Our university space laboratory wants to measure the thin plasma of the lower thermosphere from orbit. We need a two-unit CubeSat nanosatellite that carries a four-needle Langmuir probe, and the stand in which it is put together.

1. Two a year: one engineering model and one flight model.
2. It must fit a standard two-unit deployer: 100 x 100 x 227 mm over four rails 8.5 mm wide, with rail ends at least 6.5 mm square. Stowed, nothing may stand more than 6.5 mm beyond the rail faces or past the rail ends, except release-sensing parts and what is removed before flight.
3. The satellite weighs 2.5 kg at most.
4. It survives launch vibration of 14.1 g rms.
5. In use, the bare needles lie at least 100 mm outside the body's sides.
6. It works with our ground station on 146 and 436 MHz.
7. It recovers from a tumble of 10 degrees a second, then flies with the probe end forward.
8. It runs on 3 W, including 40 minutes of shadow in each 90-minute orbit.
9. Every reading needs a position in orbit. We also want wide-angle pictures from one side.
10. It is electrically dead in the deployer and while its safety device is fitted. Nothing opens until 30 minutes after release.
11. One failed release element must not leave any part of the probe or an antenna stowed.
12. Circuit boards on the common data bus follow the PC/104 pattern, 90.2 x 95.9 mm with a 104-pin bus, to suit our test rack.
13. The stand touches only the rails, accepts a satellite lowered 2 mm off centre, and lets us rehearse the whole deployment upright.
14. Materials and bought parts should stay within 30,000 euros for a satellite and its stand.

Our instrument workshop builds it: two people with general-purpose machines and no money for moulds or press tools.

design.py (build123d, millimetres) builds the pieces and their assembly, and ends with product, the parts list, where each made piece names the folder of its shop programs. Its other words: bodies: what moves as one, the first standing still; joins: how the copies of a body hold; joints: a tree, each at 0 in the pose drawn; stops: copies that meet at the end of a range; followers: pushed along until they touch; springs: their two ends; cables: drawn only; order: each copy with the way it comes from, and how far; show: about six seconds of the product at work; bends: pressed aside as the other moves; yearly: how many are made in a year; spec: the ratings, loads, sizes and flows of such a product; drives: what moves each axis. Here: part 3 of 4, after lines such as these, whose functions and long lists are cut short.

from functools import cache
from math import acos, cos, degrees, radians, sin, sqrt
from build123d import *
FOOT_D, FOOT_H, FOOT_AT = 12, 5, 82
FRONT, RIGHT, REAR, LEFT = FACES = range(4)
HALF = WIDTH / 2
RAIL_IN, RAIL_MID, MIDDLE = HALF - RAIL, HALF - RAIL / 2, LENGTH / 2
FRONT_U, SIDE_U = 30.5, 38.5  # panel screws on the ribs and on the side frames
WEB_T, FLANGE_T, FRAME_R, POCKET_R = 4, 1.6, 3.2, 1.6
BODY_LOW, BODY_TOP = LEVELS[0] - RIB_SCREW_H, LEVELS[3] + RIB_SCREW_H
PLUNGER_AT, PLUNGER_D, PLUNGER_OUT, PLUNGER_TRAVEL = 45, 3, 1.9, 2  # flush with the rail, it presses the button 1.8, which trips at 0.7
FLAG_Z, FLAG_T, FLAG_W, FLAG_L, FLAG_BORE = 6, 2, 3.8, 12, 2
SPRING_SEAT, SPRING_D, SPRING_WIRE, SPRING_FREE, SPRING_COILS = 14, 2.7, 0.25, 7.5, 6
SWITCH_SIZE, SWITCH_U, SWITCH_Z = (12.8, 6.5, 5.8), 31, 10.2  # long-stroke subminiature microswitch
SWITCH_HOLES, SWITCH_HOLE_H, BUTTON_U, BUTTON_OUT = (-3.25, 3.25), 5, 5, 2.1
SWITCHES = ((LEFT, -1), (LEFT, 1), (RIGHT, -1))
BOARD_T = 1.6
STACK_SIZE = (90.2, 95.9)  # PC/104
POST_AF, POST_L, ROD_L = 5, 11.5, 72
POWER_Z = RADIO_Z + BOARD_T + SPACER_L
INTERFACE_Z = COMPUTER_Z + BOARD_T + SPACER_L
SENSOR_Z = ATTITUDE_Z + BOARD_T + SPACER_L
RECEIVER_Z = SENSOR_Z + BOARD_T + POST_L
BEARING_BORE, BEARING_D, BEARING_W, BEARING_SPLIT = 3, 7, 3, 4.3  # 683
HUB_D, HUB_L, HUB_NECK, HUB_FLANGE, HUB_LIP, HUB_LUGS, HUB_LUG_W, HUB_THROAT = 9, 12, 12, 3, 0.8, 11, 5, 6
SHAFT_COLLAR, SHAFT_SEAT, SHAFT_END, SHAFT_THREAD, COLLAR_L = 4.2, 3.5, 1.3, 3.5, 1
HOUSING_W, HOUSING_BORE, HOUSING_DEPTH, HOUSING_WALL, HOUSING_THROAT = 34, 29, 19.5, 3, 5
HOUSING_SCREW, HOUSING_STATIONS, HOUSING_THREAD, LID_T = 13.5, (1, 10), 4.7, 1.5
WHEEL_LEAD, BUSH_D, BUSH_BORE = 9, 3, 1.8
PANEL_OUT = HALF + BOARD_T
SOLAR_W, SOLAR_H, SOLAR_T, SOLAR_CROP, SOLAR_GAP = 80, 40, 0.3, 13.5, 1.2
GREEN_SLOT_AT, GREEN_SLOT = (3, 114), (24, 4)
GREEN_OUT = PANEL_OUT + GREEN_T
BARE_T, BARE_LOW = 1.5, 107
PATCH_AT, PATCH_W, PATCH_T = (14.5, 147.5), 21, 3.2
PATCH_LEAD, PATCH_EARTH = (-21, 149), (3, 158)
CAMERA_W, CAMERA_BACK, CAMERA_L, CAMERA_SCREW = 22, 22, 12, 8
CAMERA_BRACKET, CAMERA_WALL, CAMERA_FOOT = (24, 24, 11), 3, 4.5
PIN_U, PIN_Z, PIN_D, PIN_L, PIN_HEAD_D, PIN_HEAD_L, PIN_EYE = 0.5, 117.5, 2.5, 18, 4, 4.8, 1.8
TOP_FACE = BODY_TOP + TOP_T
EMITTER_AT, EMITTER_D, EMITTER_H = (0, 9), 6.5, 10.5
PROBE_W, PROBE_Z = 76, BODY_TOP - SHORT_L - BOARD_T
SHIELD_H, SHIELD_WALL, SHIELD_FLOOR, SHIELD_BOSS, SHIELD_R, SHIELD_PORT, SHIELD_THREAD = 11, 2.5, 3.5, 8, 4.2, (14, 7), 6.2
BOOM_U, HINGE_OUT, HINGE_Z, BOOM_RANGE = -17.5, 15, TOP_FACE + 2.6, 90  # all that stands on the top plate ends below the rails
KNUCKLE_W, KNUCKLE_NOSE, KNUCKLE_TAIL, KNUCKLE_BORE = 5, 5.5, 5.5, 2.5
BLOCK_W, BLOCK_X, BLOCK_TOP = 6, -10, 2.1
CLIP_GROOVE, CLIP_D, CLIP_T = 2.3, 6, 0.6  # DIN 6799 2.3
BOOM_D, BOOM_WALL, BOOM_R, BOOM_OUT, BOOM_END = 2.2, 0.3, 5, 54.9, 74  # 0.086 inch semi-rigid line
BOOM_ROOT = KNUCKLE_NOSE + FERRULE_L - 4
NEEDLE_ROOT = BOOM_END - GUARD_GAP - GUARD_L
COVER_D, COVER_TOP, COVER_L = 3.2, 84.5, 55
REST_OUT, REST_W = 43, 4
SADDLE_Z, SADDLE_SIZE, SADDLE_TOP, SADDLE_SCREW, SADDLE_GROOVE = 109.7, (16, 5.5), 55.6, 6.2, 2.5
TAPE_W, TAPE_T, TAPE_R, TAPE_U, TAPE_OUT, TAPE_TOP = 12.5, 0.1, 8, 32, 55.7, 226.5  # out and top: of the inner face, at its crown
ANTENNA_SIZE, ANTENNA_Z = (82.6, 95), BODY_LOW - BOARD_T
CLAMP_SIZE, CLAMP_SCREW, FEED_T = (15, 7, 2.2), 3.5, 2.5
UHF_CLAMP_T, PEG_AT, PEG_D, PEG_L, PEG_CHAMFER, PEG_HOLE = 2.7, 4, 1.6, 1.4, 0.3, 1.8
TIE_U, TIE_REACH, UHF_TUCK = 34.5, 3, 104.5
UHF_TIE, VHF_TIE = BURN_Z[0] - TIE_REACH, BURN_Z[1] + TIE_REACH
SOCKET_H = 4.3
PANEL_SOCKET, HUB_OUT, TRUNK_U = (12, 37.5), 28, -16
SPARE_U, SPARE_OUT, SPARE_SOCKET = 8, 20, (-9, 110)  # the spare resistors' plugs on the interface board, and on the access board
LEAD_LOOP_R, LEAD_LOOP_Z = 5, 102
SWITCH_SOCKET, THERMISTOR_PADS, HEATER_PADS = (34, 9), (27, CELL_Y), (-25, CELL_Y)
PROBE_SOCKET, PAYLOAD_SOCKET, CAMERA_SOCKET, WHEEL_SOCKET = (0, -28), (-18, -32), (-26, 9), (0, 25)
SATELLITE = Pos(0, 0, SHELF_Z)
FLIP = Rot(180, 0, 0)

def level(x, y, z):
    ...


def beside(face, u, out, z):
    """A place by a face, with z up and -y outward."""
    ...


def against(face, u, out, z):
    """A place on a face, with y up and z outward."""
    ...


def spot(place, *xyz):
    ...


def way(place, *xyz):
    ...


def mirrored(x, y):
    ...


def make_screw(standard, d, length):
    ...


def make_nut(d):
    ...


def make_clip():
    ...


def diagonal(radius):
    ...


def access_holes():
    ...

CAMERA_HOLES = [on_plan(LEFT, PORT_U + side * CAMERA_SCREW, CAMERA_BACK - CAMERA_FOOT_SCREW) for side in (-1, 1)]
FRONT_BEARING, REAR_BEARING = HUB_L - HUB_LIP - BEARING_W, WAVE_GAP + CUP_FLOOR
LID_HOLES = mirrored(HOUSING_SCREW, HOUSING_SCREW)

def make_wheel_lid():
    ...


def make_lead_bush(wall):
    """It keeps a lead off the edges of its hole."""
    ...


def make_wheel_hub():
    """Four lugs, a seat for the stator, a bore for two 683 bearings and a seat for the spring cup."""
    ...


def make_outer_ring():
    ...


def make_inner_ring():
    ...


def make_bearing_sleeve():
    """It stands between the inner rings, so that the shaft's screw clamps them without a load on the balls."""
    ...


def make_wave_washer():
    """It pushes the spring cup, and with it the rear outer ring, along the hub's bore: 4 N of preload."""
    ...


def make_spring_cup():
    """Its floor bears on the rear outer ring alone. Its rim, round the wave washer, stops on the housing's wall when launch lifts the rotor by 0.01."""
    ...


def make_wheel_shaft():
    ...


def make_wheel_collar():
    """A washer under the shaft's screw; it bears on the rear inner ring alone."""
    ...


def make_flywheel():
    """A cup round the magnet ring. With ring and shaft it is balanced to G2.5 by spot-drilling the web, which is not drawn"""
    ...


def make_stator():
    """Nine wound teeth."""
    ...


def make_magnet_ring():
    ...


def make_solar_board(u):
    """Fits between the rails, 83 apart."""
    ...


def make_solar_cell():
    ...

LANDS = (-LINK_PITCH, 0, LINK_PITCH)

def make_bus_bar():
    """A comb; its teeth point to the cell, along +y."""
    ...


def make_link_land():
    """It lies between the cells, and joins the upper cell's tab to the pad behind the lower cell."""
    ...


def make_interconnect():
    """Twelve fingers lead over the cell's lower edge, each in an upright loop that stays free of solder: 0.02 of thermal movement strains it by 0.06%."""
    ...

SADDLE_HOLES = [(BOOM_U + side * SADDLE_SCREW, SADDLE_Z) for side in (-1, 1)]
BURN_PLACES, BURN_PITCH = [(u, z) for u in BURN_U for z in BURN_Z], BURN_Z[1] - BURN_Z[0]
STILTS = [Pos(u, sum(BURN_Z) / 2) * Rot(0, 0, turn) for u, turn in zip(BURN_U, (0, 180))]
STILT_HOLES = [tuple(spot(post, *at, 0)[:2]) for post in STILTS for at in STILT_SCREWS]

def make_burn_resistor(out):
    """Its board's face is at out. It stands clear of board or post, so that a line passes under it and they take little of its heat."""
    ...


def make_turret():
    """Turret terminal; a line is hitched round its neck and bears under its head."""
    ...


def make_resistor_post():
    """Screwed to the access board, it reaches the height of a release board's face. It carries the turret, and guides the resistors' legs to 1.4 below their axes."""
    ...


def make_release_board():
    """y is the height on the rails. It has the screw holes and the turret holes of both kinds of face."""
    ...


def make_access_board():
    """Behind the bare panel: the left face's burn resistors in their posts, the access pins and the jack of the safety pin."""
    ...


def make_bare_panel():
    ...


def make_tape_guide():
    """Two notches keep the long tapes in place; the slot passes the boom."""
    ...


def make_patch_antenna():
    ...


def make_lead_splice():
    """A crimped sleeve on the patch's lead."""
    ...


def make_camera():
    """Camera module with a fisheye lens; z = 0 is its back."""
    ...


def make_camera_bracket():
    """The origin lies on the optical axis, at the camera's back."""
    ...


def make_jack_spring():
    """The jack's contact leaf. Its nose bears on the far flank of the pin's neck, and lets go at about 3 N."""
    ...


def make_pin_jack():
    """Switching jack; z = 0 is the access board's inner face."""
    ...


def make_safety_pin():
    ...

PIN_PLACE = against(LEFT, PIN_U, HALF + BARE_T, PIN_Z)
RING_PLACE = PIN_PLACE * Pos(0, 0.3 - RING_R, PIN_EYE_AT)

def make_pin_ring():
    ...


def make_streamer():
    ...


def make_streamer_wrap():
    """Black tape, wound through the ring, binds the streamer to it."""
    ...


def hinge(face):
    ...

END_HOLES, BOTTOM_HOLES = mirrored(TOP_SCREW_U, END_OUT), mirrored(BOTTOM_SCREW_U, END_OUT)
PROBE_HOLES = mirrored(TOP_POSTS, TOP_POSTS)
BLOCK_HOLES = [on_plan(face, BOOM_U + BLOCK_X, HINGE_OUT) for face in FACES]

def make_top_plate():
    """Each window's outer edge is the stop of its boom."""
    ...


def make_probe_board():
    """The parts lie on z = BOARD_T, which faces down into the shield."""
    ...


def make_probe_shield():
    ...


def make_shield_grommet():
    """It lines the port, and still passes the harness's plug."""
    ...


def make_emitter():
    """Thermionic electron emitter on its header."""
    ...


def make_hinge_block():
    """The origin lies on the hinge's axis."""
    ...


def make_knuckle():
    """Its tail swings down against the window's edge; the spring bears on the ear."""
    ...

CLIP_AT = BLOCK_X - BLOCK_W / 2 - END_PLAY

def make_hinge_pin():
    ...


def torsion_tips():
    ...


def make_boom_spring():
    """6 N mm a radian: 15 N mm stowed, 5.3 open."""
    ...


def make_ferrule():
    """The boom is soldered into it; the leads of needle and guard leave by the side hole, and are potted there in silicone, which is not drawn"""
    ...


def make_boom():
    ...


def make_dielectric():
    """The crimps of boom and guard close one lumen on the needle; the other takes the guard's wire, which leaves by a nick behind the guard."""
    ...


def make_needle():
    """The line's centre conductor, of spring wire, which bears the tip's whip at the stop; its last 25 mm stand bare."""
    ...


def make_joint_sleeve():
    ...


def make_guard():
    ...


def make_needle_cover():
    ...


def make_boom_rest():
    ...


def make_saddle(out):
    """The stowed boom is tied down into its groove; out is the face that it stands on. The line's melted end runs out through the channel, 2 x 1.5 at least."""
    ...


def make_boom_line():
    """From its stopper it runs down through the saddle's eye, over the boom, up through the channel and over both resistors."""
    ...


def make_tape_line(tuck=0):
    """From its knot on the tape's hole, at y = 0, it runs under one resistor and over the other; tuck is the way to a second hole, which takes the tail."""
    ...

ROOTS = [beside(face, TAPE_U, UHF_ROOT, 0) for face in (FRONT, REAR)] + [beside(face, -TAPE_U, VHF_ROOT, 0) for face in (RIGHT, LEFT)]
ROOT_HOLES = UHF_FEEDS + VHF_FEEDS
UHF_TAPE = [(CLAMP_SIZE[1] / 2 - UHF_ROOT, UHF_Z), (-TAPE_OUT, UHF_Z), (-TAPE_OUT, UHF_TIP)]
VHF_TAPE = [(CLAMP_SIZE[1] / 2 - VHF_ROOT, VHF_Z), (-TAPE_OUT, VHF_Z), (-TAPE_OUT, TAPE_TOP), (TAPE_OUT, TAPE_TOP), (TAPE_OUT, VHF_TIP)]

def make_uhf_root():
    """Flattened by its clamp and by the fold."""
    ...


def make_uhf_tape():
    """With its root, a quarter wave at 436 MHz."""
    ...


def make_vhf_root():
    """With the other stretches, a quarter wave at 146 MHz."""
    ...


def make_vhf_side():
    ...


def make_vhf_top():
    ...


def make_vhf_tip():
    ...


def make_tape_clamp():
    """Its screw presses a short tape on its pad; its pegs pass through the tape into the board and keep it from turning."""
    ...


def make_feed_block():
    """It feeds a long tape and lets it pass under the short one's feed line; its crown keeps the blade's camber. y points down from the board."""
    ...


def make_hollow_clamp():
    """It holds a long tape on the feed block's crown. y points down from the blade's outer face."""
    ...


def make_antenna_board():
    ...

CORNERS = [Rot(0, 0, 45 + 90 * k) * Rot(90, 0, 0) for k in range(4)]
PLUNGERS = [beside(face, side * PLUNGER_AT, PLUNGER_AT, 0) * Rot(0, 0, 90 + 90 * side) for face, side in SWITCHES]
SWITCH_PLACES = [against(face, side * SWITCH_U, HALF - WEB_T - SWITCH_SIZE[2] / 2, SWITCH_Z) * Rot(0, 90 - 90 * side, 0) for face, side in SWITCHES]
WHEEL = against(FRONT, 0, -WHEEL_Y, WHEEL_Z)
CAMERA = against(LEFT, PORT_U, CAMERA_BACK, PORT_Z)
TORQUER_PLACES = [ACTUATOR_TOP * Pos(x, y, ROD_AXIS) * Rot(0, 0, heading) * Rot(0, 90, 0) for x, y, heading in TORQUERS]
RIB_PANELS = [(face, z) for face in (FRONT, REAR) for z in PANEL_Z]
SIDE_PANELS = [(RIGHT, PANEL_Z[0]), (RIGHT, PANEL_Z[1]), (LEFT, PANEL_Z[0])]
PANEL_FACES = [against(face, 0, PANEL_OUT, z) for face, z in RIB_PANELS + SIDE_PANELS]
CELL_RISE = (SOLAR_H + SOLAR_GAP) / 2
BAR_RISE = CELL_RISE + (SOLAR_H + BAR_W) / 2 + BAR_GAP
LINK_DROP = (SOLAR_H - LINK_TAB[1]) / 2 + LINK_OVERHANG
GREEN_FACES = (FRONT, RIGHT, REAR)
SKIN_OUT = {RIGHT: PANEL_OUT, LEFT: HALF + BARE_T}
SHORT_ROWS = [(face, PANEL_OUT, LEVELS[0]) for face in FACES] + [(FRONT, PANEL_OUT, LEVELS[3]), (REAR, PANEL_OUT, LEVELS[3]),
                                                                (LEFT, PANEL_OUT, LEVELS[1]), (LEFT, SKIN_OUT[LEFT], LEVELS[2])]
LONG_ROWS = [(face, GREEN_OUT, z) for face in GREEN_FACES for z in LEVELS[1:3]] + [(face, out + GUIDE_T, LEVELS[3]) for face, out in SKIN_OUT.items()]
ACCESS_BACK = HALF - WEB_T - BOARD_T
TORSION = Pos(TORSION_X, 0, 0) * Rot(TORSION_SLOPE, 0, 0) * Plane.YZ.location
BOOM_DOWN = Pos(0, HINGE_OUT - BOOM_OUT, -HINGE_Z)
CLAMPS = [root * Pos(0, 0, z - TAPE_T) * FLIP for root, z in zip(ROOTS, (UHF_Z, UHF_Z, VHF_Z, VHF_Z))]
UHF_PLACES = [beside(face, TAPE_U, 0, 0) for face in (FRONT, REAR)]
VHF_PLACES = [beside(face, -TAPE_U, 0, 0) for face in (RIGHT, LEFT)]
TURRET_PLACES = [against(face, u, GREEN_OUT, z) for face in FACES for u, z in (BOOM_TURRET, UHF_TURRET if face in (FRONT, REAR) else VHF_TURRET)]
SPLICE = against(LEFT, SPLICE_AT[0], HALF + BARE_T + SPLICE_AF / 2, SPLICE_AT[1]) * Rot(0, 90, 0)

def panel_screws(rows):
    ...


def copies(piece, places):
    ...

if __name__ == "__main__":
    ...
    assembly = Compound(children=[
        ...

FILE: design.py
        WHEEL * Pos(0, 0, HOUSING_DEPTH) * make_wheel_lid(),  # Wheel lid-1
        *copies(make_screw("ISO7045", 2, 5), [WHEEL * Pos(x, y, HOUSING_DEPTH + LID_T) for x, y in LID_HOLES]),  # Lid screw
        WHEEL * Pos(0, WHEEL_LEAD) * make_lead_bush(HOUSING_WALL),  # Lead bush-1
        WHEEL * make_wheel_hub(),  # Wheel hub-1
        *copies(make_screw("ISO7045", 2, 6), [WHEEL * Pos(x, y, -HOUSING_WALL) * FLIP for x, y in diagonal(HUB_LUGS)]),  # Hub screw

        *copies(make_outer_ring(), [WHEEL * Pos(0, 0, z) for z in (FRONT_BEARING, REAR_BEARING)]),  # Bearing outer ring
        *copies(make_inner_ring(), [WHEEL * Pos(0, 0, z) for z in (FRONT_BEARING, REAR_BEARING)]),  # Bearing inner ring
        WHEEL * Pos(0, 0, REAR_BEARING + BEARING_W) * make_bearing_sleeve(),  # Bearing sleeve-1
        WHEEL * make_spring_cup(),  # Spring cup-1
        WHEEL * make_wave_washer(),  # Wave washer-1
        WHEEL * make_stator(),  # Wheel stator-1
        WHEEL * make_magnet_ring(),  # Wheel magnet ring-1
        WHEEL * make_flywheel(),  # Flywheel-1
        WHEEL * make_wheel_shaft(),  # Wheel shaft-1
        WHEEL * make_wheel_collar(),  # Wheel collar-1
        WHEEL * Pos(0, 0, REAR_BEARING - COLLAR_L) * FLIP * make_screw("ISO7045", 1.6, 4),  # Shaft screw-1
        CAMERA * make_camera(),  # Camera-1
        CAMERA * make_camera_bracket(),  # Camera bracket-1
        *copies(make_screw("ISO7045", 2, 6), [CAMERA * Pos(x, y, -CAMERA_WALL) * FLIP for x, y in mirrored(CAMERA_SCREW, CAMERA_SCREW)[2:]]),  # Camera screw
        *copies(make_screw("ISO7380", 2.5, 6), [level(x, y, SENSOR_Z) * FLIP for x, y in CAMERA_HOLES]),  # Camera bracket screw

        *copies(make_solar_board(FRONT_U), [against(face, 0, PANEL_OUT, z) * FLIP for face, z in RIB_PANELS]),  # Solar board
        *copies(make_solar_board(SIDE_U), [against(face, 0, PANEL_OUT, z) * FLIP for face, z in SIDE_PANELS]),  # Side solar board
        *copies(make_solar_cell(), [panel * Pos(0, side * CELL_RISE) for panel in PANEL_FACES for side in (-1, 1)]),  # Solar cell
        *copies(make_bus_bar(), [panel * Pos(0, side * BAR_RISE) * Rot(0, 0, 90 + 90 * side) for panel in PANEL_FACES for side in (-1, 1)]),  # Bus bar
        *copies(make_link_land(), [panel * Pos(u, 0) for panel in PANEL_FACES for u in LANDS]),  # Link land
        *copies(make_interconnect(), [panel * Pos(0, side * CELL_RISE - LINK_DROP, SOLAR_T) for panel in PANEL_FACES for side in (-1, 1)]),  # Interconnect
        *copies(make_release_board(), [against(face, 0, PANEL_OUT, 0) for face in GREEN_FACES]),  # Release board
        against(LEFT, 0, ACCESS_BACK, 0) * make_access_board(),  # Access board-1
        *copies(make_burn_resistor(GREEN_OUT), [against(face, u, GREEN_OUT, z) for face in GREEN_FACES for u, z in BURN_PLACES]),  # Burn resistor
        *copies(make_burn_resistor(HALF - WEB_T), [against(LEFT, u, HALF - WEB_T, z) for u, z in BURN_PLACES]),  # Tall burn resistor
        *copies(make_resistor_post(), [against(LEFT, 0, HALF - WEB_T, 0) * post for post in STILTS]),  # Resistor post
        *copies(make_screw("ISO7045", 1.6, 5), [against(LEFT, u, ACCESS_BACK, z) * FLIP for u, z in STILT_HOLES]),  # Resistor post screw
        *copies(make_turret(), TURRET_PLACES),  # Turret
        *copies(make_screw("ISO7045", 2, 5), [against(LEFT, u, ACCESS_BACK, z) * FLIP for u, z in access_holes()]),  # Access screw
        against(LEFT, 0, HALF, 0) * make_bare_panel(),  # Bare panel-1
        against(LEFT, PATCH_LEAD[0], HALF + BARE_T, PATCH_LEAD[1]) * make_lead_bush(BARE_T),  # Panel bush-1
        against(LEFT, PATCH_AT[0], HALF + BARE_T, PATCH_AT[1]) * Rot(0, 0, 45) * make_patch_antenna(),  # Patch antenna-1
        against(LEFT, PATCH_EARTH[0], HALF + BARE_T, PATCH_EARTH[1]) * make_screw("ISO7045", 1.6, 3),  # Patch earth screw-1
        against(LEFT, PATCH_EARTH[0], HALF, PATCH_EARTH[1]) * FLIP * make_nut(1.6),  # Patch earth nut-1
        SPLICE * make_lead_splice(),  # Lead splice-1
        *copies(make_tape_guide(), [against(face, 0, out, 0) for face, out in SKIN_OUT.items()]),  # Tape guide
        *copies(make_screw("ISO7380", 2.5, 5), panel_screws(SHORT_ROWS)),  # Panel screw
        *copies(make_screw("ISO7380", 2.5, 6), panel_screws(LONG_ROWS)),  # Long panel screw
        *copies(make_saddle(GREEN_OUT), [against(face, BOOM_U, GREEN_OUT, SADDLE_Z) for face in GREEN_FACES]),  # Boom saddle
        against(LEFT, BOOM_U, SKIN_OUT[LEFT], SADDLE_Z) * make_saddle(SKIN_OUT[LEFT]),  # Tall boom saddle-1
        *copies(make_screw("ISO7045", 1.6, 4), [against(face, u, PANEL_OUT, z) * FLIP for face in GREEN_FACES for u, z in SADDLE_HOLES]),  # Saddle screw
        *copies(make_screw("ISO7045", 1.6, 5), [against(LEFT, u, HALF, z) * FLIP for u, z in SADDLE_HOLES]),  # Tall saddle screw

        level(0, 0, BODY_TOP) * make_top_plate(),  # Top plate-1
        *copies(make_screw("ISO7380", 2.5, 6), [level(x, y, TOP_FACE) for x, y in END_HOLES]),  # Top screw
        level(0, 0, PROBE_Z + BOARD_T) * FLIP * make_probe_board(),  # Probe board-1
        level(0, 0, PROBE_Z - SHIELD_H) * make_probe_shield(),  # Probe shield-1
        level(*PROBE_SOCKET, PROBE_Z - SHIELD_H) * make_shield_grommet(),  # Shield grommet-1
        *copies(make_screw("ISO10642", 2.5, 12), [level(x, y, TOP_FACE - 0.05) for x, y in PROBE_HOLES]),  # Shield screw
        level(*EMITTER_AT, PROBE_Z + BOARD_T) * make_emitter(),  # Electron emitter-1
        *copies(make_hinge_block(), [hinge(face) * Pos(BLOCK_X, 0, 0) for face in FACES]),  # Hinge block
        *copies(make_screw("ISO7045", 2, 5), [level(x, y, PROBE_Z) * FLIP for x, y in BLOCK_HOLES]),  # Block screw
        *copies(make_knuckle(), [hinge(face) for face in FACES]),  # Knuckle
        *copies(make_hinge_pin(), [hinge(face) * Plane.YZ.location for face in FACES]),  # Hinge pin
        *copies(make_clip(), [hinge(face) * Pos(CLIP_AT - CLIP_T, 0, 0) * Plane.YZ.location * Rot(0, 0, -90) for face in FACES]),  # Hinge clip
        *copies(make_boom_spring(), [hinge(face) * TORSION for face in FACES]),  # Boom spring
        *copies(make_ferrule(), [hinge(face) * Pos(0, -KNUCKLE_NOSE, 0) * Rot(90, 0, 0) for face in FACES]),  # Ferrule
        *copies(make_boom(), [hinge(face) for face in FACES]),  # Boom
        *copies(make_dielectric(), [hinge(face) for face in FACES]),  # Boom dielectric
        *copies(make_needle(), [hinge(face) for face in FACES]),  # Needle
        *copies(make_joint_sleeve(), [hinge(face) * Pos(0, -BOOM_ROOT, 0) * Rot(90, 0, 0) for face in FACES]),  # Joint sleeve
        *copies(make_guard(), [hinge(face) * BOOM_DOWN * Pos(0, 0, NEEDLE_ROOT) for face in FACES]),  # Needle guard
        *copies(make_needle_cover(), [hinge(face) * BOOM_DOWN * Pos(0, 0, COVER_TOP - COVER_L) for face in FACES]),  # Needle cover
        *copies(make_boom_rest(), [beside(face, BOOM_U, REST_OUT, TOP_FACE) for face in FACES]),  # Boom rest
        *copies(make_boom_line(), [against(face, 0, 0, 0) for face in FACES]),  # Boom line

        level(0, 0, ANTENNA_Z) * make_antenna_board(),  # Antenna board-1
        *copies(make_screw("ISO7380", 2.5, 6), [level(x, y, ANTENNA_Z) * FLIP for x, y in BOTTOM_HOLES]),  # Antenna board screw
        *copies(make_nut(2), [level(x, y, BODY_LOW) for x, y in ROOT_HOLES]),  # Feed nut
        *copies(make_feed_block(), [root * Pos(0, 0, ANTENNA_Z) * Rot(-90, 0, 0) for root in ROOTS[2:]]),  # Feed block
        *copies(make_uhf_root(), UHF_PLACES),  # UHF tape root
        *copies(make_uhf_tape(), UHF_PLACES),  # UHF tape
        *copies(make_vhf_root(), VHF_PLACES),  # VHF tape root
        *copies(make_vhf_side(), VHF_PLACES),  # VHF tape side
        *copies(make_vhf_top(), VHF_PLACES),  # VHF tape top
        *copies(make_vhf_tip(), VHF_PLACES),  # VHF tape tip
        *copies(make_tape_clamp(), CLAMPS[:2]),  # Tape clamp
        *copies(make_hollow_clamp(), [clamp * Rot(90, 0, 0) for clamp in CLAMPS[2:]]),  # Hollow clamp
        *copies(make_screw("ISO10642", 2, 6), [c * Pos(0, 0, UHF_CLAMP_T) for c in CLAMPS[:2]]),  # UHF clamp screw
        *copies(make_screw("ISO10642", 2, 8), [c * Pos(side * CLAMP_SCREW, 0, CLAMP_SIZE[2]) for c in CLAMPS[2:] for side in (-1, 1)]),  # VHF clamp screw
        *copies(make_tape_line(UHF_TIE - UHF_TUCK), [against(face, TIE_U, 0, UHF_TIE) for face in (FRONT, REAR)]),  # UHF line
        *copies(make_tape_line(), [against(face, TIE_U, 0, VHF_TIE) * Rot(0, 0, 180) for face in (LEFT, RIGHT)]),  # VHF line

        against(LEFT, PIN_U, ACCESS_BACK, PIN_Z) * make_pin_jack(),  # Pin jack-1
        against(LEFT, PIN_U, ACCESS_BACK, PIN_Z) * make_jack_spring(),  # Jack spring-1
        PIN_PLACE * make_safety_pin(),  # Safety pin-1
        RING_PLACE * make_pin_ring(),  # Pin ring-1
        Pos() * make_streamer(),  # Streamer-1
        Pos() * make_streamer_wrap(),  # Streamer wrap-1
    ])


# ================================================================ product
def named(piece, *numbers):
    return [f"{piece}-{n}" for n in numbers]


def run(piece, first, count):
    return named(piece, *range(first, first + count))


def made(folder, material, finish, **more):
    return {"folder": folder, "material": material, "finish": finish, **more}


def bought(name, finish, material, grams, **more):
    return {"bought": name, "finish": finish, "material": material, "grams": grams, **more}


def screw(standard, d, length):
    return {"bought": f"{standard} M{d}x{length}", "finish": "stainless steel"}


def blade(name, grams):
    return bought(name, YELLOW, "spring steel", grams, flexible=True)


def board(folder, finish="#1c7a45 plastic"):
    return made(folder, "FR4", finish)


ALUMINIUM, STAINLESS, BRASS, ACETAL, LAMINATE = "aluminium 6061-T6", "stainless steel 303", "brass C360", "acetal (POM)", "phenolic laminate"
YELLOW, BEIGE, BROWN = "#d8cc22 paint", "#cdb892 plastic", "#6e4028 plastic"
MOTOR = "frameless outer-rotor brushless motor 24 x 6, 5 V 1 W, with Hall sensors"
MICROSWITCH = "long-stroke subminiature microswitch 12.8 x 6.5 x 5.8, stroke 2.1, trips at 0.7, 0.74 N, 30 V 0.1 A"
JACK = "switching jack 2.5 mm, 12 V 1 A"
RESISTOR = "metal-film burn resistor 0204, 18 ohm, coppered steel leads {} long, 7.4 V 3 W for 10 s"
LINE = bought("Dyneema line 0.3, melts at 147 C", "#c6d060 plastic", "HDPE", 0.004, flexible=True)
UHF_BLADE, VHF_BLADE = (f"cambered tape-measure blade 12.5 x 0.1, one length of {length}, punched" for length in (169, 475))

PIECES = {
    "Stand plate": made("stand_plate", ALUMINIUM, "aluminium"),
    "Foot": {"bought": f"FOOT {FOOT_D}x{FOOT_H}"},
    "Stand bracket": made("stand_bracket", ALUMINIUM, "aluminium"),
    "Stand post": made("stand_post", ACETAL, "white plastic"),
    "Bracket screw": screw("ISO10642", 4, 12),
    "Post screw": screw("ISO4762", 3, 16),
    "Earth stud": bought("earthing snap stud 10 mm, M4", "chrome", "brass", 4, threads=[{"male": True, "d": 4, "pitch": 0.7, "from": [0, 0, 0], "to": [0, 0, -4]}]),
    "Earth plug": bought("earthing lead's snap socket 10 mm", "#e2c414 plastic", "TPE", 4),
    "Side frame": made("side_frame", ALUMINIUM, "#1f2224 anodised aluminium"),
    "Rail stud": screw("ISO4026", 2.5, 3),
    "Rib": made("rib", ALUMINIUM, "aluminium"),
    "Rib screw": screw("ISO10642", 2.5, 8),
    "Stack rod": screw("ROD", 3, ROD_L),
    "Rod nut": {"bought": "ISO4032 M3", "finish": "stainless steel"},
    "Short spacer": made("short_spacer", BRASS, "brass"),
    "Shim": made("shim", BRASS, "brass"),
    "Spacer": made("spacer", BRASS, "brass"),
    "Tall spacer": made("tall_spacer", BRASS, "brass"),  # faced on assembly to take up the boards' thickness
    "Hex post": made("hex_post", BRASS, "brass"),
    "Stack screw": screw("ISO7380", 3, 6),
    "Plunger": made("plunger", STAINLESS, "stainless steel"),
    "Flag": made("flag", BRASS, "brass"),
    "Plunger spring": made("plunger_spring", "stainless steel 304", "stainless steel"),
    "Deployment switch": bought(MICROSWITCH, "black plastic", "PBT-GF30", 0.5),
    "Switch button": bought(MICROSWITCH, "white plastic", ACETAL, 0.02),
    "Switch screw": screw("ISO7045", 2, 8),
    "Radio board": board("radio_board"),
    "Power board": board("power_board"),
    "Computer board": board("computer_board"),
    "Interface board": board("interface_board"),
    "Actuator board": board("actuator_board"),
    "Attitude board": board("attitude_board"),
    "Sensor board": board("sensor_board"),
    "Short bus connector": bought("PC/104 socket connector 4 x 26, short tails", "black plastic", "PBT-GF30", 13),
    "Bus connector": bought("PC/104 stack-through connector 4 x 26", "black plastic", "PBT-GF30", 16),
    "Long bus connector": bought("PC/104 stack-through connector 4 x 26, long tails", "black plastic", "PBT-GF30", 19),
    "Shield can": made("shield_can", "nickel silver", "stainless steel"),
    "Battery cell": {"bought": "CELL 18650"},
    "Battery cradle": made("battery_cradle", ALUMINIUM, "anodised aluminium"),
    "Cradle screw": screw("ISO7380", 2.5, 6),
    "Battery tab": made("battery_tab", "nickel silver", "stainless steel"),
    "Thermistor": bought("NTC thermistor 10k, epoxy bead", "black plastic", "bakelite", 0.1),
    "Battery heater": bought("polyimide foil heater 45 x 18, 7.4 V 2 W, with thermostat (on below 5 C) and thermal fuse", "#c07c14 plastic", "polyimide", 0.5, flexible=True),
    "GPS receiver": bought("GPS receiver for low orbit, no speed or height limit, 71 x 46, 3.3 V 0.13 W", "#b8bcc0 plastic", "FR4", 24),
    "Receiver screw": screw("ISO7380", 3, 6),
    "Torque rod core": bought("annealed nickel-iron rod 5.7 x 70, 48% Ni, coercivity 4 A/m", "steel", "steel", 14.5),
    "Torque rod winding": bought("enamelled copper wire 0.127, 6063 turns, 5 V 0.13 W", "copper", "copper", 17),
    "Rod saddle": made("rod_saddle", ALUMINIUM, "black anodised aluminium"),
    "Rod saddle screw": screw("ISO7045", 2, 6),
    "Coil former": made("coil_former", LAMINATE, BEIGE),
    "Air coil winding": bought("enamelled copper wire 0.2, 460 turns, 5 V 0.5 W", "copper", "copper", 28),
    "Wheel deck": made("wheel_deck", ALUMINIUM, "aluminium"),
    "Deck screw": screw("ISO10642", 2.5, 8),
    "Wheel housing": made("wheel_housing", ALUMINIUM, "aluminium"),
    "Wheel lid": made("wheel_lid", ALUMINIUM, "aluminium"),
    "Lid screw": screw("ISO7045", 2, 5),
    "Lead bush": bought("silicone cable bush 3 x 1.8", "white plastic", "silicone", 0.03),
    "Wheel hub": made("wheel_hub", ALUMINIUM, "aluminium"),
    "Hub screw": screw("ISO7045", 2, 6),
    "Bearing outer ring": {"bought": "BEARING 683"},
    "Bearing inner ring": {"bought": "BEARING 683"},
    "Bearing sleeve": made("bearing_sleeve", STAINLESS, "stainless steel"),
    "Spring cup": made("spring_cup", STAINLESS, "stainless steel"),  # its rim is lapped on assembly to the measured lift
    "Wave washer": bought("bearing preload wave washer 6.8 x 5.4, 0.9 free, 4 N at 0.5", "stainless steel", "stainless spring steel 301", 0.015, flexible=True),
    "Wheel stator": bought(MOTOR, "copper", "steel", 8),
    "Wheel magnet ring": bought(MOTOR, "blackened steel", "steel", 5),
    "Flywheel": made("flywheel", BRASS, "brass"),
    "Wheel shaft": made("wheel_shaft", STAINLESS, "stainless steel"),
    "Wheel collar": made("wheel_collar", STAINLESS, "stainless steel"),
    "Shaft screw": screw("ISO7045", 1.6, 4),
    "Camera": bought("camera module with fisheye lens, 3.3 V 0.2 W", "#141416 plastic", "aluminium", 22,
                     threads=[{"male": False, "d": 2, "pitch": 0.4, "from": [x, y, 0], "to": [x, y, 5]} for x, y in mirrored(CAMERA_SCREW, CAMERA_SCREW)[2:]]),
    "Camera bracket": made("camera_bracket", ALUMINIUM, "aluminium"),
    "Camera screw": screw("ISO7045", 2, 6),
    "Camera bracket screw": screw("ISO7380", 2.5, 6),
    "Solar board": board("solar_board", BROWN),
    "Side solar board": board("side_solar_board", BROWN),
    "Solar cell": bought("triple-junction GaAs solar cell 80 x 40, glassed, 2.4 V 0.5 A", "#08090c plastic", "germanium", 3.6),
    "Bus bar": made("bus_bar", "nickel silver", "stainless steel"),
    "Link land": made("link_land", "nickel silver", "stainless steel"),
    "Interconnect": made("interconnect", "nickel silver", "stainless steel"),
    "Release board": board("release_board", "#12805a plastic"),
    "Access board": board("access_board", "#16181a plastic"),
    "Burn resistor": bought(RESISTOR.format(4), "#8fc79a plastic", "ceramic", 0.04),
    "Tall burn resistor": bought(RESISTOR.format(10), "#8fc79a plastic", "ceramic", 0.055),
    "Resistor post": made("resistor_post", LAMINATE, "black plastic"),  # PEEK
    "Resistor post screw": screw("ISO7045", 1.6, 5),
    "Turret": bought("turret solder terminal 2 x 1.3, shank 1 x 2.4, tinned", "tin", "brass", 0.03),
    "Access screw": screw("ISO7045", 2, 5),
    "Bare panel": made("bare_panel", ALUMINIUM, "aluminium"),
    "Panel bush": bought("silicone cable bush 3 x 1.8, short", "white plastic", "silicone", 0.02),
    "Patch antenna": bought("ceramic GPS patch antenna 21 x 21", "#d29a7c plastic", "ceramic", 7),
    "Patch earth screw": screw("ISO7045", 1.6, 3),
    "Patch earth nut": {"bought": "ISO4032 M1.6", "finish": "stainless steel"},
    "Lead splice": bought("hexagon crimp sleeve 2 x 9, nickel-plated", "chrome", "brass", 0.2),
    "Tape guide": made("tape_guide", LAMINATE, "#a39a2c plastic"),
    "Panel screw": screw("ISO7380", 2.5, 5),
    "Long panel screw": screw("ISO7380", 2.5, 6),
    "Boom saddle": made("boom_saddle", LAMINATE, BEIGE),  # PEEK
    "Tall boom saddle": made("tall_boom_saddle", LAMINATE, BEIGE),  # PEEK
    "Saddle screw": screw("ISO7045", 1.6, 4),
    "Tall saddle screw": screw("ISO7045", 1.6, 5),
    "Top plate": made("top_plate", ALUMINIUM, "#b09c68 aluminium"),
    "Top screw": screw("ISO7380", 2.5, 6),
    "Probe board": board("probe_board"),
    "Probe shield": made("probe_shield", ALUMINIUM, "aluminium"),
    "Shield grommet": bought("silicone grommet 14 x 7", "white plastic", "silicone", 0.2),
    "Shield screw": screw("ISO10642", 2.5, 12),
    "Electron emitter": bought("thermionic electron emitter, heater 3.3 V 0.3 W, separate cathode", "#c07c14 plastic", "ceramic", 1.5),
    "Hinge block": made("hinge_block", BRASS, "brass"),
    "Block screw": screw("ISO7045", 2, 5),
    "Knuckle": made("knuckle", BRASS, "brass"),
    "Hinge pin": made("hinge_pin", STAINLESS, "stainless steel"),
    "Hinge clip": {"bought": f"DIN6799 {CLIP_GROOVE}"},
    "Boom spring": made("boom_spring", "stainless spring steel 301", "stainless steel"),
    "Ferrule": made("ferrule", BRASS, "stainless steel"),
    "Boom": made("boom", "stainless steel 304", "#4a4744 paint"),  # hard-drawn capillary tube, which yields at 700 MPa
    "Boom dielectric": bought("two-lumen PTFE sleeving 1.6", "white plastic", "PTFE", 0.7, flexible=True),
    "Needle": made("needle", "stainless spring steel 301", "stainless steel", flexible=True),
    "Joint sleeve": bought("PTFE shrink sleeving 0.8 x 0.5", "white plastic", "PTFE", 0.002, flexible=True),
    "Needle guard": made("needle_guard", "stainless steel 304", "stainless steel"),
    "Needle cover": bought("silicone sleeving 3.2 x 2.1", "#d8323c plastic", "silicone", 0.3),
    "Boom rest": made("boom_rest", LAMINATE, BEIGE),  # PEEK
    "Boom line": LINE,
    "Antenna board": board("antenna_board"),
    "Antenna board screw": screw("ISO7380", 2.5, 6),
    "Feed nut": {"bought": "ISO4032 M2", "finish": "brass", "material": "brass"},
    "Feed block": made("feed_block", BRASS, "brass"),
    "UHF tape root": blade(UHF_BLADE, 0.13),
    "UHF tape": blade(UHF_BLADE, 1.5),
    "VHF tape root": blade(VHF_BLADE, 0.4),
    "VHF tape side": blade(VHF_BLADE, 2.1),
    "VHF tape top": blade(VHF_BLADE, 1.1),
    "VHF tape tip": blade(VHF_BLADE, 1.05),
    "Tape clamp": made("tape_clamp", LAMINATE, BEIGE),  # PEEK
    "Hollow clamp": made("hollow_clamp", LAMINATE, BEIGE),  # PEEK
    "UHF clamp screw": screw("ISO10642", 2, 6),
    "VHF clamp screw": screw("ISO10642", 2, 8),
    "UHF line": LINE,
    "VHF line": LINE,
    "Pin jack": bought(JACK, "black plastic", "PBT-GF30", 1),
    "Jack spring": bought(JACK, "brass", "phosphor bronze", 0.04, flexible=True),
    "Safety pin": made("safety_pin", BRASS, "brass"),
    "Pin ring": bought("wire ring 8 x 0.8", YELLOW, "steel", 0.1),
    "Streamer": bought("remove-before-flight streamer 125 x 27", "#1b2a66 fabric", "fabric", 3),
    "Streamer wrap": bought("self-fusing rubber tape", "black rubber", "rubber", 3),
}

SIDES = ("front", "right", "rear", "left")
X, Y, Z = (1, 0, 0), (0, 1, 0), (0, 0, 1)
ABOVE, BELOW = [0, 0, 1], [0, 0, -1]


def outward(face, sign=1):
    return way(beside(face, 0, 0, 0), 0, -sign, 0)


def along_face(face, sign=1):
    return way(beside(face, 0, 0, 0), sign, 0, 0)


# ---------------------------------------------------------------- what moves
BODIES = {"frame": [],
          "wheel": ["Flywheel-1", "Wheel shaft-1", "Bearing sleeve-1", "Wheel collar-1", "Shaft screw-1", "Wheel magnet ring-1", *named("Bearing inner ring", 1, 2)],
          "safety pin": ["Safety pin-1", "Pin ring-1", "Streamer-1", "Streamer wrap-1"]}
JOINTS = [{"name": "wheel", "type": "hinge", "on": "frame", "moves": "wheel", "at": spot(WHEEL, 0, 0, HUB_L / 2), "axis": way(WHEEL, *Z)},
          {"name": "safety pin", "type": "slide", "on": "frame", "moves": "safety pin", "at": spot(PIN_PLACE), "axis": outward(LEFT), "range": [0, PIN_L + 4],
           "comes_out": True, "holds_by": ["Jack spring-1", "Safety pin-1"]}]
STOPS, SPRINGS, FOLLOWERS = [], [], []
SADDLES = [*run("Boom saddle", 1, 3), "Tall boom saddle-1"]
BOOM_LINES, UHF_LINES, VHF_LINES = run("Boom line", 1, 4), run("UHF line", 1, 2), run("VHF line", 1, 2)
RESISTORS = [run("Burn resistor", 4 * face + 1, 4) for face in GREEN_FACES] + [run("Tall burn resistor", 1, 4)]
TURRETS = [run("Turret", 2 * face + 1, 2) for face in FACES]
TAPE_LINES = {FRONT: UHF_LINES[0], REAR: UHF_LINES[1], LEFT: VHF_LINES[0], RIGHT: VHF_LINES[1]}
UHF_STRETCHES, VHF_STRETCHES = ("UHF tape root", "UHF tape"), ("VHF tape root", "VHF tape side", "VHF tape top", "VHF tape tip")


def fold_middle(points):
    """On the blade's outer face."""
    start, corner, end = (Vector(0, *point) for point in points)
    return corner + ((start - corner).normalized() + (end - corner).normalized()) * (TAPE_R - (TAPE_R + TAPE_T) * sqrt(0.5))


def unfold(place, crown, names, stretches):
    """A blade straightens fold by fold, from its tip back to its root."""
    for k, (name, piece) in enumerate(zip(names, stretches)):
        BODIES[name] = [piece]
        JOINTS.append({"name": name, "type": "hinge", "on": names[k - 1] if k else "frame", "moves": name, "at": spot(place, *fold_middle(crown[k:k + 3])),
                       "axis": way(place, *X), "range": [0, 90], "flexes": piece, "after": {later: 90 for later in reversed(names[k + 1:])}})


for n, uhf, vhf in zip((1, 2), UHF_PLACES, VHF_PLACES):
    unfold(uhf, UHF_TAPE, [f"UHF {n}"], [f"UHF tape-{n}"])
    unfold(vhf, VHF_TAPE, [f"VHF {n} {which}" for which in ("root", "top", "tip")], [f"{piece}-{n}" for piece in VHF_STRETCHES[1:]])
TAPES_OPEN = {f"VHF {n} {which}": 90 for which in ("tip", "top", "root") for n in (1, 2)}

for face, side in zip(FACES, SIDES):
    n, boom, cover = face + 1, f"{side} boom", f"{side} cover"
    BODIES[boom] = [f"{piece}-{n}" for piece in ("Knuckle", "Hinge pin", "Hinge clip", "Ferrule", "Boom", "Boom dielectric", "Needle", "Joint sleeve", "Needle guard")]
    BODIES[cover] = [f"Needle cover-{n}"]
    JOINTS += [{"name": boom, "type": "hinge", "on": "frame", "moves": boom, "at": spot(hinge(face), BLOCK_X, 0, 0), "axis": along_face(face, -1),
                "range": [0, BOOM_RANGE], "after": TAPES_OPEN, "holds_by": [BOOM_LINES[face], f"Boom-{n}"]},
               {"name": cover, "type": "slide", "on": boom, "moves": cover, "at": spot(hinge(face) * BOOM_DOWN, 0, 0, BOOM_END), "axis": BELOW,
                "range": [0, COVER_L], "after": {**TAPES_OPEN, boom: BOOM_RANGE}, "comes_out": True, "holds_by": [f"Needle cover-{n}", f"Boom-{n}"]}]
    STOPS += [{"joint": boom, "at": 0, "between": [f"Boom-{n}", SADDLES[face]]}, {"joint": boom, "at": BOOM_RANGE, "between": [f"Knuckle-{n}", "Top plate-1"]}]
    fixed_leg, moving_leg = (spot(hinge(face) * TORSION, *tip) for tip in torsion_tips())
    SPRINGS.append({"copy": f"Boom spring-{n}", "from": ["frame", fixed_leg], "to": [boom, moving_leg]})

for n, (face, side) in enumerate(SWITCHES, 1):
    plunger, button, place, frame = f"plunger {n}", f"button {n}", PLUNGERS[n - 1], f"Side frame-{1 if face == LEFT else 2}"
    BODIES[plunger], BODIES[button] = [f"Plunger-{n}", f"Flag-{n}"], [f"Switch button-{n}"]
    JOINTS += [{"name": plunger, "type": "slide", "on": "frame", "moves": plunger, "at": spot(place, 0, 0, FLAG_Z / 2), "axis": ABOVE, "range": [0, PLUNGER_TRAVEL]},
               {"name": button, "type": "slide", "on": "frame", "moves": button, "at": spot(SWITCH_PLACES[n - 1], BUTTON_U, 0, 0), "axis": ABOVE, "range": [0, BUTTON_OUT]}]
    STOPS += [{"joint": plunger, "at": end, "between": [f"Flag-{n}", frame]} for end in (0, PLUNGER_TRAVEL)]
    SPRINGS.append({"copy": f"Plunger spring-{n}", "from": ["frame", spot(place, 0, 0, SPRING_SEAT)], "to": [plunger, spot(place, 0, 0, FLAG_Z + FLAG_T)]})
    FOLLOWERS.append({"joint": button, "between": [f"Switch button-{n}", f"Flag-{n}"], "toward": -1})

# ---------------------------------------------------------------- joins
PANELS = run("Solar board", 1, 4) + run("Side solar board", 1, 3)
TIE_BOARDS = [*run("Release board", 1, 3), "Access board-1"]
BUS = {"Radio board-1": "Short bus connector-1", "Power board-1": "Bus connector-1", "Computer board-1": "Long bus connector-1",
       "Interface board-1": "Bus connector-2", "Actuator board-1": "Short bus connector-2", "Attitude board-1": "Bus connector-3", "Sensor board-1": "Bus connector-4"}
# Every screw and nut of the satellite is set in low-outgassing thread locker; only the headless studs have it as a join
JOINS = [
    *[[foot, "Stand plate-1", "glue"] for foot in run("Foot", 1, 4)],
    ["Earth plug-1", "Earth stud-1", "snap"],
    *[[f"Side frame-{frame}", f"Stand bracket-{n}", "rests"] for frame, n in ((2, 1), (1, 2), (1, 3), (2, 4))],
    *[[f"Rail stud-{n}", f"Side frame-{(n + 1) // 2}", "glue"] for n in range(1, 5)],
    *[[f"Flag-{n}", f"Plunger-{n}", "press"] for n in (1, 2, 3)],
    *[[connector, carrier, "solder"] for carrier, connector in BUS.items()],
    *[[can, "Radio board-1", "solder"] for can in run("Shield can", 1, 2)],
    *[[cell, cradle, "glue"] for cell in run("Battery cell", 1, 2) for cradle in run("Battery cradle", 1, 2)],
    *[[tab, "Power board-1", "solder"] for tab in run("Battery tab", 1, 4)],

    *[[f"Battery tab-{n}", f"Battery cell-{(n + 1) // 2}", "solder"] for n in range(1, 5)],
    ["Thermistor-1", "Battery cell-2", "glue"], *[["Battery heater-1", cell, "glue"] for cell in run("Battery cell", 1, 2)],
    *[[f"Torque rod winding-{n}", f"Torque rod core-{n}", "glue"] for n in (1, 2)],
    *[[f"Rod saddle-{n}", f"Torque rod core-{(n + 1) // 2}", "glue"] for n in range(1, 5)],
    ["Air coil winding-1", "Coil former-1", "linked"], ["Coil former-1", "Actuator board-1", "glue"],
    ["Lead bush-1", "Wheel housing-1", "glue"], ["Panel bush-1", "Bare panel-1", "glue"], ["Shield grommet-1", "Probe shield-1", "glue"],
    ["Wheel stator-1", "Wheel hub-1", "glue"], ["Wheel magnet ring-1", "Flywheel-1", "glue"],
    ["Wheel shaft-1", "Flywheel-1", "press"],
    # The cells' backs are bonded to their pads with silver epoxy.
    *[[f"{piece}-{n}", PANELS[(n - 1) // 2], join] for piece, join in (("Solar cell", "glue"), ("Bus bar", "solder")) for n in range(1, 15)],
    *[[f"Interconnect-{n}", f"Solar cell-{n}", "solder"] for n in range(1, 15)],
    *[[f"Interconnect-{n}", f"Bus bar-{n}", "solder"] for n in range(1, 15, 2)],
    *[[land, other, "solder"] for n, panel in enumerate(PANELS, 1) for land in run("Link land", 3 * n - 2, 3) for other in (panel, f"Interconnect-{2 * n}")],
    *[[resistor, TIE_BOARDS[face], "solder"] for face in FACES for resistor in RESISTORS[face]],
    *[[turret, TIE_BOARDS[face], "solder"] for face in GREEN_FACES for turret in TURRETS[face]],
    *[[turret, post, "glue"] for turret, post in zip(TURRETS[LEFT], run("Resistor post", 1, 2))],
    *[[line, turret, "tie"] for face in FACES for line, turret in zip((BOOM_LINES[face], TAPE_LINES[face]), TURRETS[face])],
    ["Patch antenna-1", "Bare panel-1", "glue"], ["Lead splice-1", "Bare panel-1", "glue"],
    ["Pin jack-1", "Access board-1", "solder"], ["Electron emitter-1", "Probe board-1", "solder"],
    *[[f"{a}-{n}", f"{b}-{n}", join] for n in range(1, 5) for a, b, join in (
        ("Hinge pin", "Knuckle", "press"), ("Ferrule", "Knuckle", "press"), ("Boom", "Ferrule", "solder"), ("Boom", "Boom dielectric", "crimp"),
        ("Needle", "Boom dielectric", "crimp"), ("Needle guard", "Boom dielectric", "crimp"), ("Joint sleeve", "Needle", "crimp"))],
    *[[rest, "Top plate-1", "glue"] for rest in run("Boom rest", 1, 4)],
    *[[nut, "Antenna board-1", "solder"] for nut in run("Feed nut", 1, len(ROOT_HOLES))],
    ["Pin ring-1", "Safety pin-1", "linked"], ["Pin ring-1", "Streamer wrap-1", "linked"], ["Streamer wrap-1", "Streamer-1", "glue"],
]


# ---------------------------------------------------------------- order of assembly
def put(what, side=None, travel=None, **more):
    step = {"put": [what] if isinstance(what, str) else what, **more}
    return {**step, "from": side, "travel": travel} if side else step


def group(name, *steps):
    return {"group": name, "steps": list(steps)}


def frame_steps(frame, face):
    steps = [put(f"Side frame-{frame}"), put(run("Rail stud", 2 * frame - 1, 2), ABOVE, 8)]
    for n in [n for n, (on, _) in enumerate(SWITCHES, 1) if on == face]:
        steps += [put(f"Plunger spring-{n}", BELOW, 20), put(f"Flag-{n}", outward(face, -1), 20), put(f"Plunger-{n}", BELOW, 22),
                  put([f"Deployment switch-{n}", f"Switch button-{n}"], outward(face, -1), 20), put(run("Switch screw", 2 * n - 1, 2), outward(face, -1), 15)]
    return steps


def board_group(name, *steps):
    return group(name, put(f"{name}-1"), put(BUS[f"{name}-1"], ABOVE, 25), *steps)


def stack_steps(n, *layers, deck=()):
    """Rods stand in the lower ribs; spacers and boards go on in turn; hex posts clamp them and take the upper ribs."""
    first = 4 * n - 3
    return [put(run("Rib", first, 2)), *deck, put(run("Rod nut", first, 4), BELOW, 15), put(run("Stack rod", first, 4), ABOVE, 20),
            put(run("Short spacer", first, 4), ABOVE, 80), *[put(layer, ABOVE, 80) for layer in layers], put(run("Hex post", first, 4), ABOVE, 15),
            put(run("Rib", first + 2, 2), ABOVE, 20), put(run("Stack screw", first, 4), ABOVE, 20)]


def panel_group(n):
    side = outward((RIB_PANELS + SIDE_PANELS)[n - 1][0])
    return group(f"panel {n}", put(PANELS[n - 1]), put(run("Link land", 3 * n - 2, 3), side, 5),
                 *[put(run(piece, 2 * n - 1, 2), side, 5) for piece in ("Bus bar", "Solar cell", "Interconnect")])


def saddle_steps(face):
    screws = run("Tall saddle screw", 1, 2) if face == LEFT else run("Saddle screw", 2 * face + 1, 2)
    return [put(SADDLES[face], outward(face), 8), put(screws, outward(face, -1), 8)]


def boom_groups(face):
    """The leads are joined to needle and guard, and sleeved, in the open; then they are drawn through the ferrule's side hole as the boom goes in."""
    # Tube, dielectric and needle are put together straight and bent as one line
    n = face + 1
    return [group(f"line {n}", put(f"Boom-{n}"), put(f"Boom dielectric-{n}", in_place="threaded"), put(f"Needle-{n}", in_place="threaded"),
                  put(f"Needle guard-{n}", BELOW, 45), put(f"Joint sleeve-{n}", outward(face, -1), 6)),
            group(f"boom {n}", put(f"Knuckle-{n}"), put(f"Hinge pin-{n}", along_face(face, -1), 10), put(f"Ferrule-{n}", outward(face), 8),
                  put(f"@line {n}", outward(face), 10), put(f"Boom spring-{n}", along_face(face, -1), 15), put(f"Hinge block-{n}", along_face(face, -1), 12),
                  put(f"Hinge clip-{n}", ABOVE, 6))]


AHEAD, BEHIND = way(WHEEL, *Z), way(WHEEL, 0, 0, -1)
ORDER = [
    put("Stand plate-1"), put(run("Stand bracket", 1, 4), ABOVE, 20), put(run("Bracket screw", 1, 8), BELOW, 15), put(run("Foot", 1, 4), BELOW, 8),
    put(run("Stand post", 1, 4), ABOVE, 40), *[put(run("Post screw", 3 * k + 1, 3), way(corner, *X), 30) for k, corner in enumerate(CORNERS)],
    put("Earth stud-1", ABOVE, 8), put("Earth plug-1", ABOVE, 8),

    board_group("Radio board", put(run("Shield can", 1, 2), ABOVE, 10)),
    group("battery", put("Battery cell-1"), put("Battery cradle-1", outward(FRONT), 30), put("Battery cradle-2", outward(REAR), 30),
          put("Battery cell-2", outward(FRONT), 70), put(named("Battery tab", 1, 3), outward(FRONT), 5), put(named("Battery tab", 2, 4), outward(REAR), 5),
          put("Thermistor-1", outward(RIGHT), 8), put("Battery heater-1", ABOVE, 12)),
    board_group("Power board", put("@battery", ABOVE, 15), put(run("Cradle screw", 1, 4), BELOW, 10)),
    board_group("Computer board"), board_group("Interface board"),
    group("lower stack", *stack_steps(1, "@Radio board", run("Spacer", 1, 4), "@Power board", run("Tall spacer", 1, 4), "@Computer board",
                                      run("Spacer", 5, 4), "@Interface board")),

    group("rotor", put("Flywheel-1"), put("Wheel shaft-1", BEHIND, 15), put("Wheel magnet ring-1", BEHIND, 20)),
    group("motor", put("Wheel hub-1"), put("Wheel stator-1", AHEAD, 10), put("@rotor", AHEAD, 20), put(["Bearing outer ring-1", "Bearing inner ring-1"], BEHIND, 15),
          put("Bearing sleeve-1", BEHIND, 12), put(["Bearing outer ring-2", "Bearing inner ring-2"], BEHIND, 8), put("Wheel collar-1", BEHIND, 6),
          put("Shaft screw-1", BEHIND, 8), put("Spring cup-1", BEHIND, 6), put("Wave washer-1", BEHIND, 6)),
    group("wheel", put("Wheel housing-1"), put("Lead bush-1", BEHIND, 6), put("@motor", AHEAD, 25), put(run("Hub screw", 1, 4), BEHIND, 15),
          put("Wheel lid-1", AHEAD, 6), put(run("Lid screw", 1, 4), AHEAD, 10)),
    group("deck", put("Wheel deck-1"), put("@wheel", BELOW, 20), put(run("Deck screw", 1, 4), ABOVE, 12)),
    *[group(f"torque rod {n}", put(f"Torque rod core-{n}"), put(f"Torque rod winding-{n}", in_place="wound"),
            put(f"Rod saddle-{2 * n - 1}", way(TORQUER_PLACES[n - 1], 0, 0, -1), 8), put(f"Rod saddle-{2 * n}", way(TORQUER_PLACES[n - 1], *Z), 8)) for n in (1, 2)],
    group("air coil", put("Coil former-1"), put("Air coil winding-1", in_place="wound")),
    board_group("Actuator board", put("@torque rod 1", ABOVE, 15), put("@torque rod 2", ABOVE, 15), put(run("Rod saddle screw", 1, 8), BELOW, 10),
                put("@air coil", ABOVE, 15)),
    board_group("Attitude board"),
    group("camera", put("Camera bracket-1"), put("Camera-1", outward(LEFT), 10), put(run("Camera screw", 1, 2), outward(RIGHT), 12)),
    board_group("Sensor board", put("@camera", ABOVE, 15), put(run("Camera bracket screw", 1, 2), BELOW, 10), put(run("Hex post", 9, 4), ABOVE, 15),
                put(run("Receiver screw", 1, 4), BELOW, 10), put("GPS receiver-1", ABOVE, 15), put(run("Receiver screw", 5, 4), ABOVE, 10)),
    group("upper stack", *stack_steps(2, "@Actuator board", run("Spacer", 9, 4), "@Attitude board", run("Spacer", 13, 4), "@Sensor board",
                                      run("Tall spacer", 5, 4), run("Shim", 1, 4), deck=[put("@deck", ABOVE, 45), put(run("Deck screw", 5, 4), ABOVE, 12)])),

    group("access board", put("Access board-1"), put(["Pin jack-1", "Jack spring-1"], outward(RIGHT), 12), put(run("Resistor post", 1, 2), outward(LEFT), 8),
          put(run("Resistor post screw", 1, 4), outward(RIGHT), 8), put(TURRETS[LEFT], outward(LEFT), 5), put(RESISTORS[LEFT], outward(LEFT), 12)),
    group("left frame", *frame_steps(1, LEFT), put("@access board", outward(RIGHT), 20), put(run("Access screw", 1, 4), outward(RIGHT), 10)),
    group("right frame", *frame_steps(2, RIGHT)),
    *[panel_group(n) for n in range(1, 8)],
    *[group(f"release {face + 1}", put(TIE_BOARDS[face]), put(TURRETS[face] + RESISTORS[face], outward(face), 5), *saddle_steps(face)) for face in GREEN_FACES],
    group("bare panel", put("Bare panel-1"), *saddle_steps(LEFT), put("Patch antenna-1", outward(LEFT), 8), put("Patch earth screw-1", outward(LEFT), 8),
          put("Patch earth nut-1", outward(RIGHT), 6), put("Panel bush-1", outward(RIGHT), 6), put("Lead splice-1", outward(LEFT), 5)),
    group("antenna board", put("Antenna board-1"), put(run("Feed nut", 1, len(ROOT_HOLES)), ABOVE, 5)),
    *[step for face in FACES for step in boom_groups(face)],
    group("probe board", put("Probe board-1"), put("Electron emitter-1", ABOVE, 15)),
    group("probe", put("Top plate-1"), put(run("Boom rest", 1, 4), ABOVE, 5), put(run("Short spacer", 9, 4), BELOW, 5), put("@probe board", BELOW, 15),
          *[put(f"@boom {n}", ABOVE, 200) for n in range(1, 5)], put(run("Block screw", 1, 4), BELOW, 10), put("Probe shield-1", BELOW, 15),
          put(run("Shield screw", 1, 4), ABOVE, 16), put("Shield grommet-1", BELOW, 6)),
    group("streamer", put("Safety pin-1"), put("Pin ring-1", in_place="opened"), put("Streamer-1", in_place="tied"), put("Streamer wrap-1", in_place="wound")),

    # The harness is plugged into the interface board while the frame is still open. A panel's lead is plugged as the panel is held off its face;
    # a release board's two leads are drawn through the board's slot and soldered outside. The probe's harness, plugged in before the shield goes on,
    # reaches the sensor board through the open top while the probe is held beside it.
    group("satellite", put("@right frame"), put("@lower stack", outward(LEFT), 30), put("@upper stack", outward(LEFT), 30), put("@left frame", outward(LEFT), 30),
          *[put([screw for rib in range(first, 9, 2) for screw in run("Rib screw", 2 * rib - 1, 2)], outward(face), 12) for first, face in ((1, FRONT), (2, REAR))],
          put("@antenna board", BELOW, 15), put(run("Antenna board screw", 1, 4), BELOW, 12),
          *[put(f"@panel {n}", outward(face), 15) for n, (face, _) in enumerate(RIB_PANELS + SIDE_PANELS, 1)], put("@bare panel", outward(LEFT), 15),
          *[put(f"@release {face + 1}", outward(face), 10) for face in GREEN_FACES], put("Tape guide-1", outward(RIGHT), 8), put("Tape guide-2", outward(LEFT), 8),
          *[put([f"{piece}-{2 * i + n}" for piece, rows in (("Panel screw", SHORT_ROWS), ("Long panel screw", LONG_ROWS))
                 for i, row in enumerate(rows) if row[0] == face for n in (1, 2)], outward(face), 10) for face in FACES],
          put("@probe", ABOVE, 200), put(run("Top screw", 1, 4), ABOVE, 12), *[put(line, in_place="tied") for line in BOOM_LINES],
          put(run("Needle cover", 1, 4), BELOW, 60), *[put([f"{piece}-{n}" for piece in UHF_STRETCHES], in_place="wound") for n in (1, 2)],
          put(run("Feed block", 1, 2), BELOW, 8), *[put([f"{piece}-{n}" for piece in VHF_STRETCHES], in_place="wound") for n in (1, 2)],
          put(run("Tape clamp", 1, 2) + run("Hollow clamp", 1, 2), BELOW, 8),
          put(run("UHF clamp screw", 1, 2) + run("VHF clamp screw", 1, 4), BELOW, 12), put(UHF_LINES + VHF_LINES, in_place="tied")),
    put("@satellite", ABOVE, 110), put("@streamer", outward(LEFT), 25),
]


# ---------------------------------------------------------------- harness but for the booms' leads, the patch's lead and the earthing lead
def lead(d, finish, place, *stations):
    """A cable on the frame through (point, direction) stations, given in a place's own axes."""
    return {"d": d, "finish": finish, "through": [["frame", spot(place, *point), way(place, *direction)] for point, direction in stations]}


def to_interface(face, d, finish, u, *stations, out=HUB_OUT):
    """From a face inward, and down into its socket on the interface board."""
    return lead(d, finish, beside(face, 0, 0, 0), *stations, ((u, -out, INTERFACE_Z + BOARD_T + SOCKET_H), (0, 0, -1)))


def panel_lead(face, z):
    """Its loop lets the panel be drawn 20 out to be plugged. A lower panel's stands over the interface board; an upper panel's hangs under the wheel deck."""
    if z < MIDDLE:
        u, height = PANEL_SOCKET[0], z + PANEL_SOCKET[1]
        course = [((u + 1, -HUB_OUT - 9, height + 8), (0.2, 0, 1)), ((u + 3, -HUB_OUT - 9, height + 17), (0.1, 0, 1)), ((u + 3, -HUB_OUT - 3, height + 23), Y),
                  ((u + 3, 3 - HUB_OUT, height + 17), (-0.1, 0, -1))]
    else:
        u, height = -PANEL_SOCKET[0], z - PANEL_SOCKET[1]
        r, z = LEAD_LOOP_R, LEAD_LOOP_Z
        course = [((u, -HUB_OUT - 7, height), Y), ((u, -HUB_OUT, height - 7), (0, 0, -1)), ((u, -HUB_OUT, z), (0, 0, -1)), ((u, -HUB_OUT - r, z - r), (0, -1, 0)),
                  ((u, -HUB_OUT - 2 * r, z), Z), ((u - r, -HUB_OUT - 2 * r, z + r), (-1, 0, 0)), ((u - 2 * r, -HUB_OUT - 2 * r, z), (0, 0, -1))]
    return to_interface(face, 1.4, "#b02020 plastic", u, ((u, SOCKET_H - HALF, height), Y), *course)


def release_lead(face):
    """Its loop lets the board be drawn 25 off its face."""
    u, z = GREEN_SLOT_AT
    return to_interface(face, 1.2, "white plastic", 0, ((u + 9, -GREEN_OUT - 0.6, z + 3.5), (-1, 0, -0.2)), ((u + 2, -GREEN_OUT - 1.2, z + 0.6), (-1, 0, -0.3)),
                        ((0, 1 - HALF, z), Y), ((-2, -HUB_OUT - 10, z - 6), (-0.2, 0, -1)), ((-4, -HUB_OUT - 6, z - 14), (-0.2, 1, 0)),
                        ((-5, -HUB_OUT - 2, z - 6), Z), ((-2.5, 2 - HUB_OUT, z + 1), (1, 0.5, 0)), ((0, 2 - HUB_OUT, z - 7), (0, -0.1, -1)))


def spare_lead(face):
    """It feeds the spare resistors from the lower row of pads, with a loop and a plug of its own."""
    u, z = GREEN_SLOT_AT
    return to_interface(face, 1.2, "white plastic", SPARE_U, ((u - 4, -GREEN_OUT - 0.6, z - 3.5), (1, 0, 0.2)), ((u + 3, -GREEN_OUT - 1.2, z - 0.8), (1, 0, 0.3)),
                        ((11, 1 - HALF, z), Y), ((9, -HUB_OUT - 10, z - 6), (-0.2, 0, -1)), ((7, -HUB_OUT - 6, z - 14), (-0.2, 1, 0)),
                        ((6, -HUB_OUT - 2, z - 6), Z), ((8.5, 2 - HUB_OUT, z + 1), (1, 0.5, 0)), ((11, 2 - HUB_OUT, z - 7), (0, -0.1, -1)), out=SPARE_OUT)


def probe_harness():
    """180 long, it lies in a turn over the GPS receiver."""
    (x, y), top, turn = PROBE_SOCKET, PROBE_Z - SOCKET_H, RECEIVER_Z + 13
    return lead(2, "#d0b020 plastic", SATELLITE, ((x, y, top), (0, 0, -1)), ((x, y, PROBE_Z - SHIELD_H - 1), (0, 0, -1)), ((x + 10, y, turn), X), ((32, 0, turn), Y),
                ((14, 26, turn - 1), (-1, 0, 0)), ((-5, 5, turn - 2), (0, -1, 0)), ((-6, -22, turn - 3), (-0.3, -1, 0)),
                ((*PAYLOAD_SOCKET, SENSOR_TOP + SOCKET_H + 6), (0, 0, -1)), ((*PAYLOAD_SOCKET, SENSOR_TOP + SOCKET_H), (0, 0, -1)))


def switch_lead(face, side):
    (x, y), edge, top = SWITCH_SOCKET, STACK_SIZE[0] / 2 - 1, POWER_Z + BOARD_T + SOCKET_H
    tags = SWITCH_Z + SWITCH_SIZE[1] + 2
    return lead(1.2, "#2040b0 plastic", beside(face, 0, 0, 0), ((side * (SWITCH_U - 5.5), SWITCH_SIZE[2] / 2 + WEB_T - HALF, tags), (-side, 0, 0)),
                ((side * (y + 6), -edge, tags), (-side, 0, 0)), ((side * y, -edge, tags + 6), Z), ((side * y, -edge, top), Z),
                ((side * y, -(edge + x) / 2, top + (edge - x) / 2), Y), ((side * y, -x, top), (0, 0, -1)))
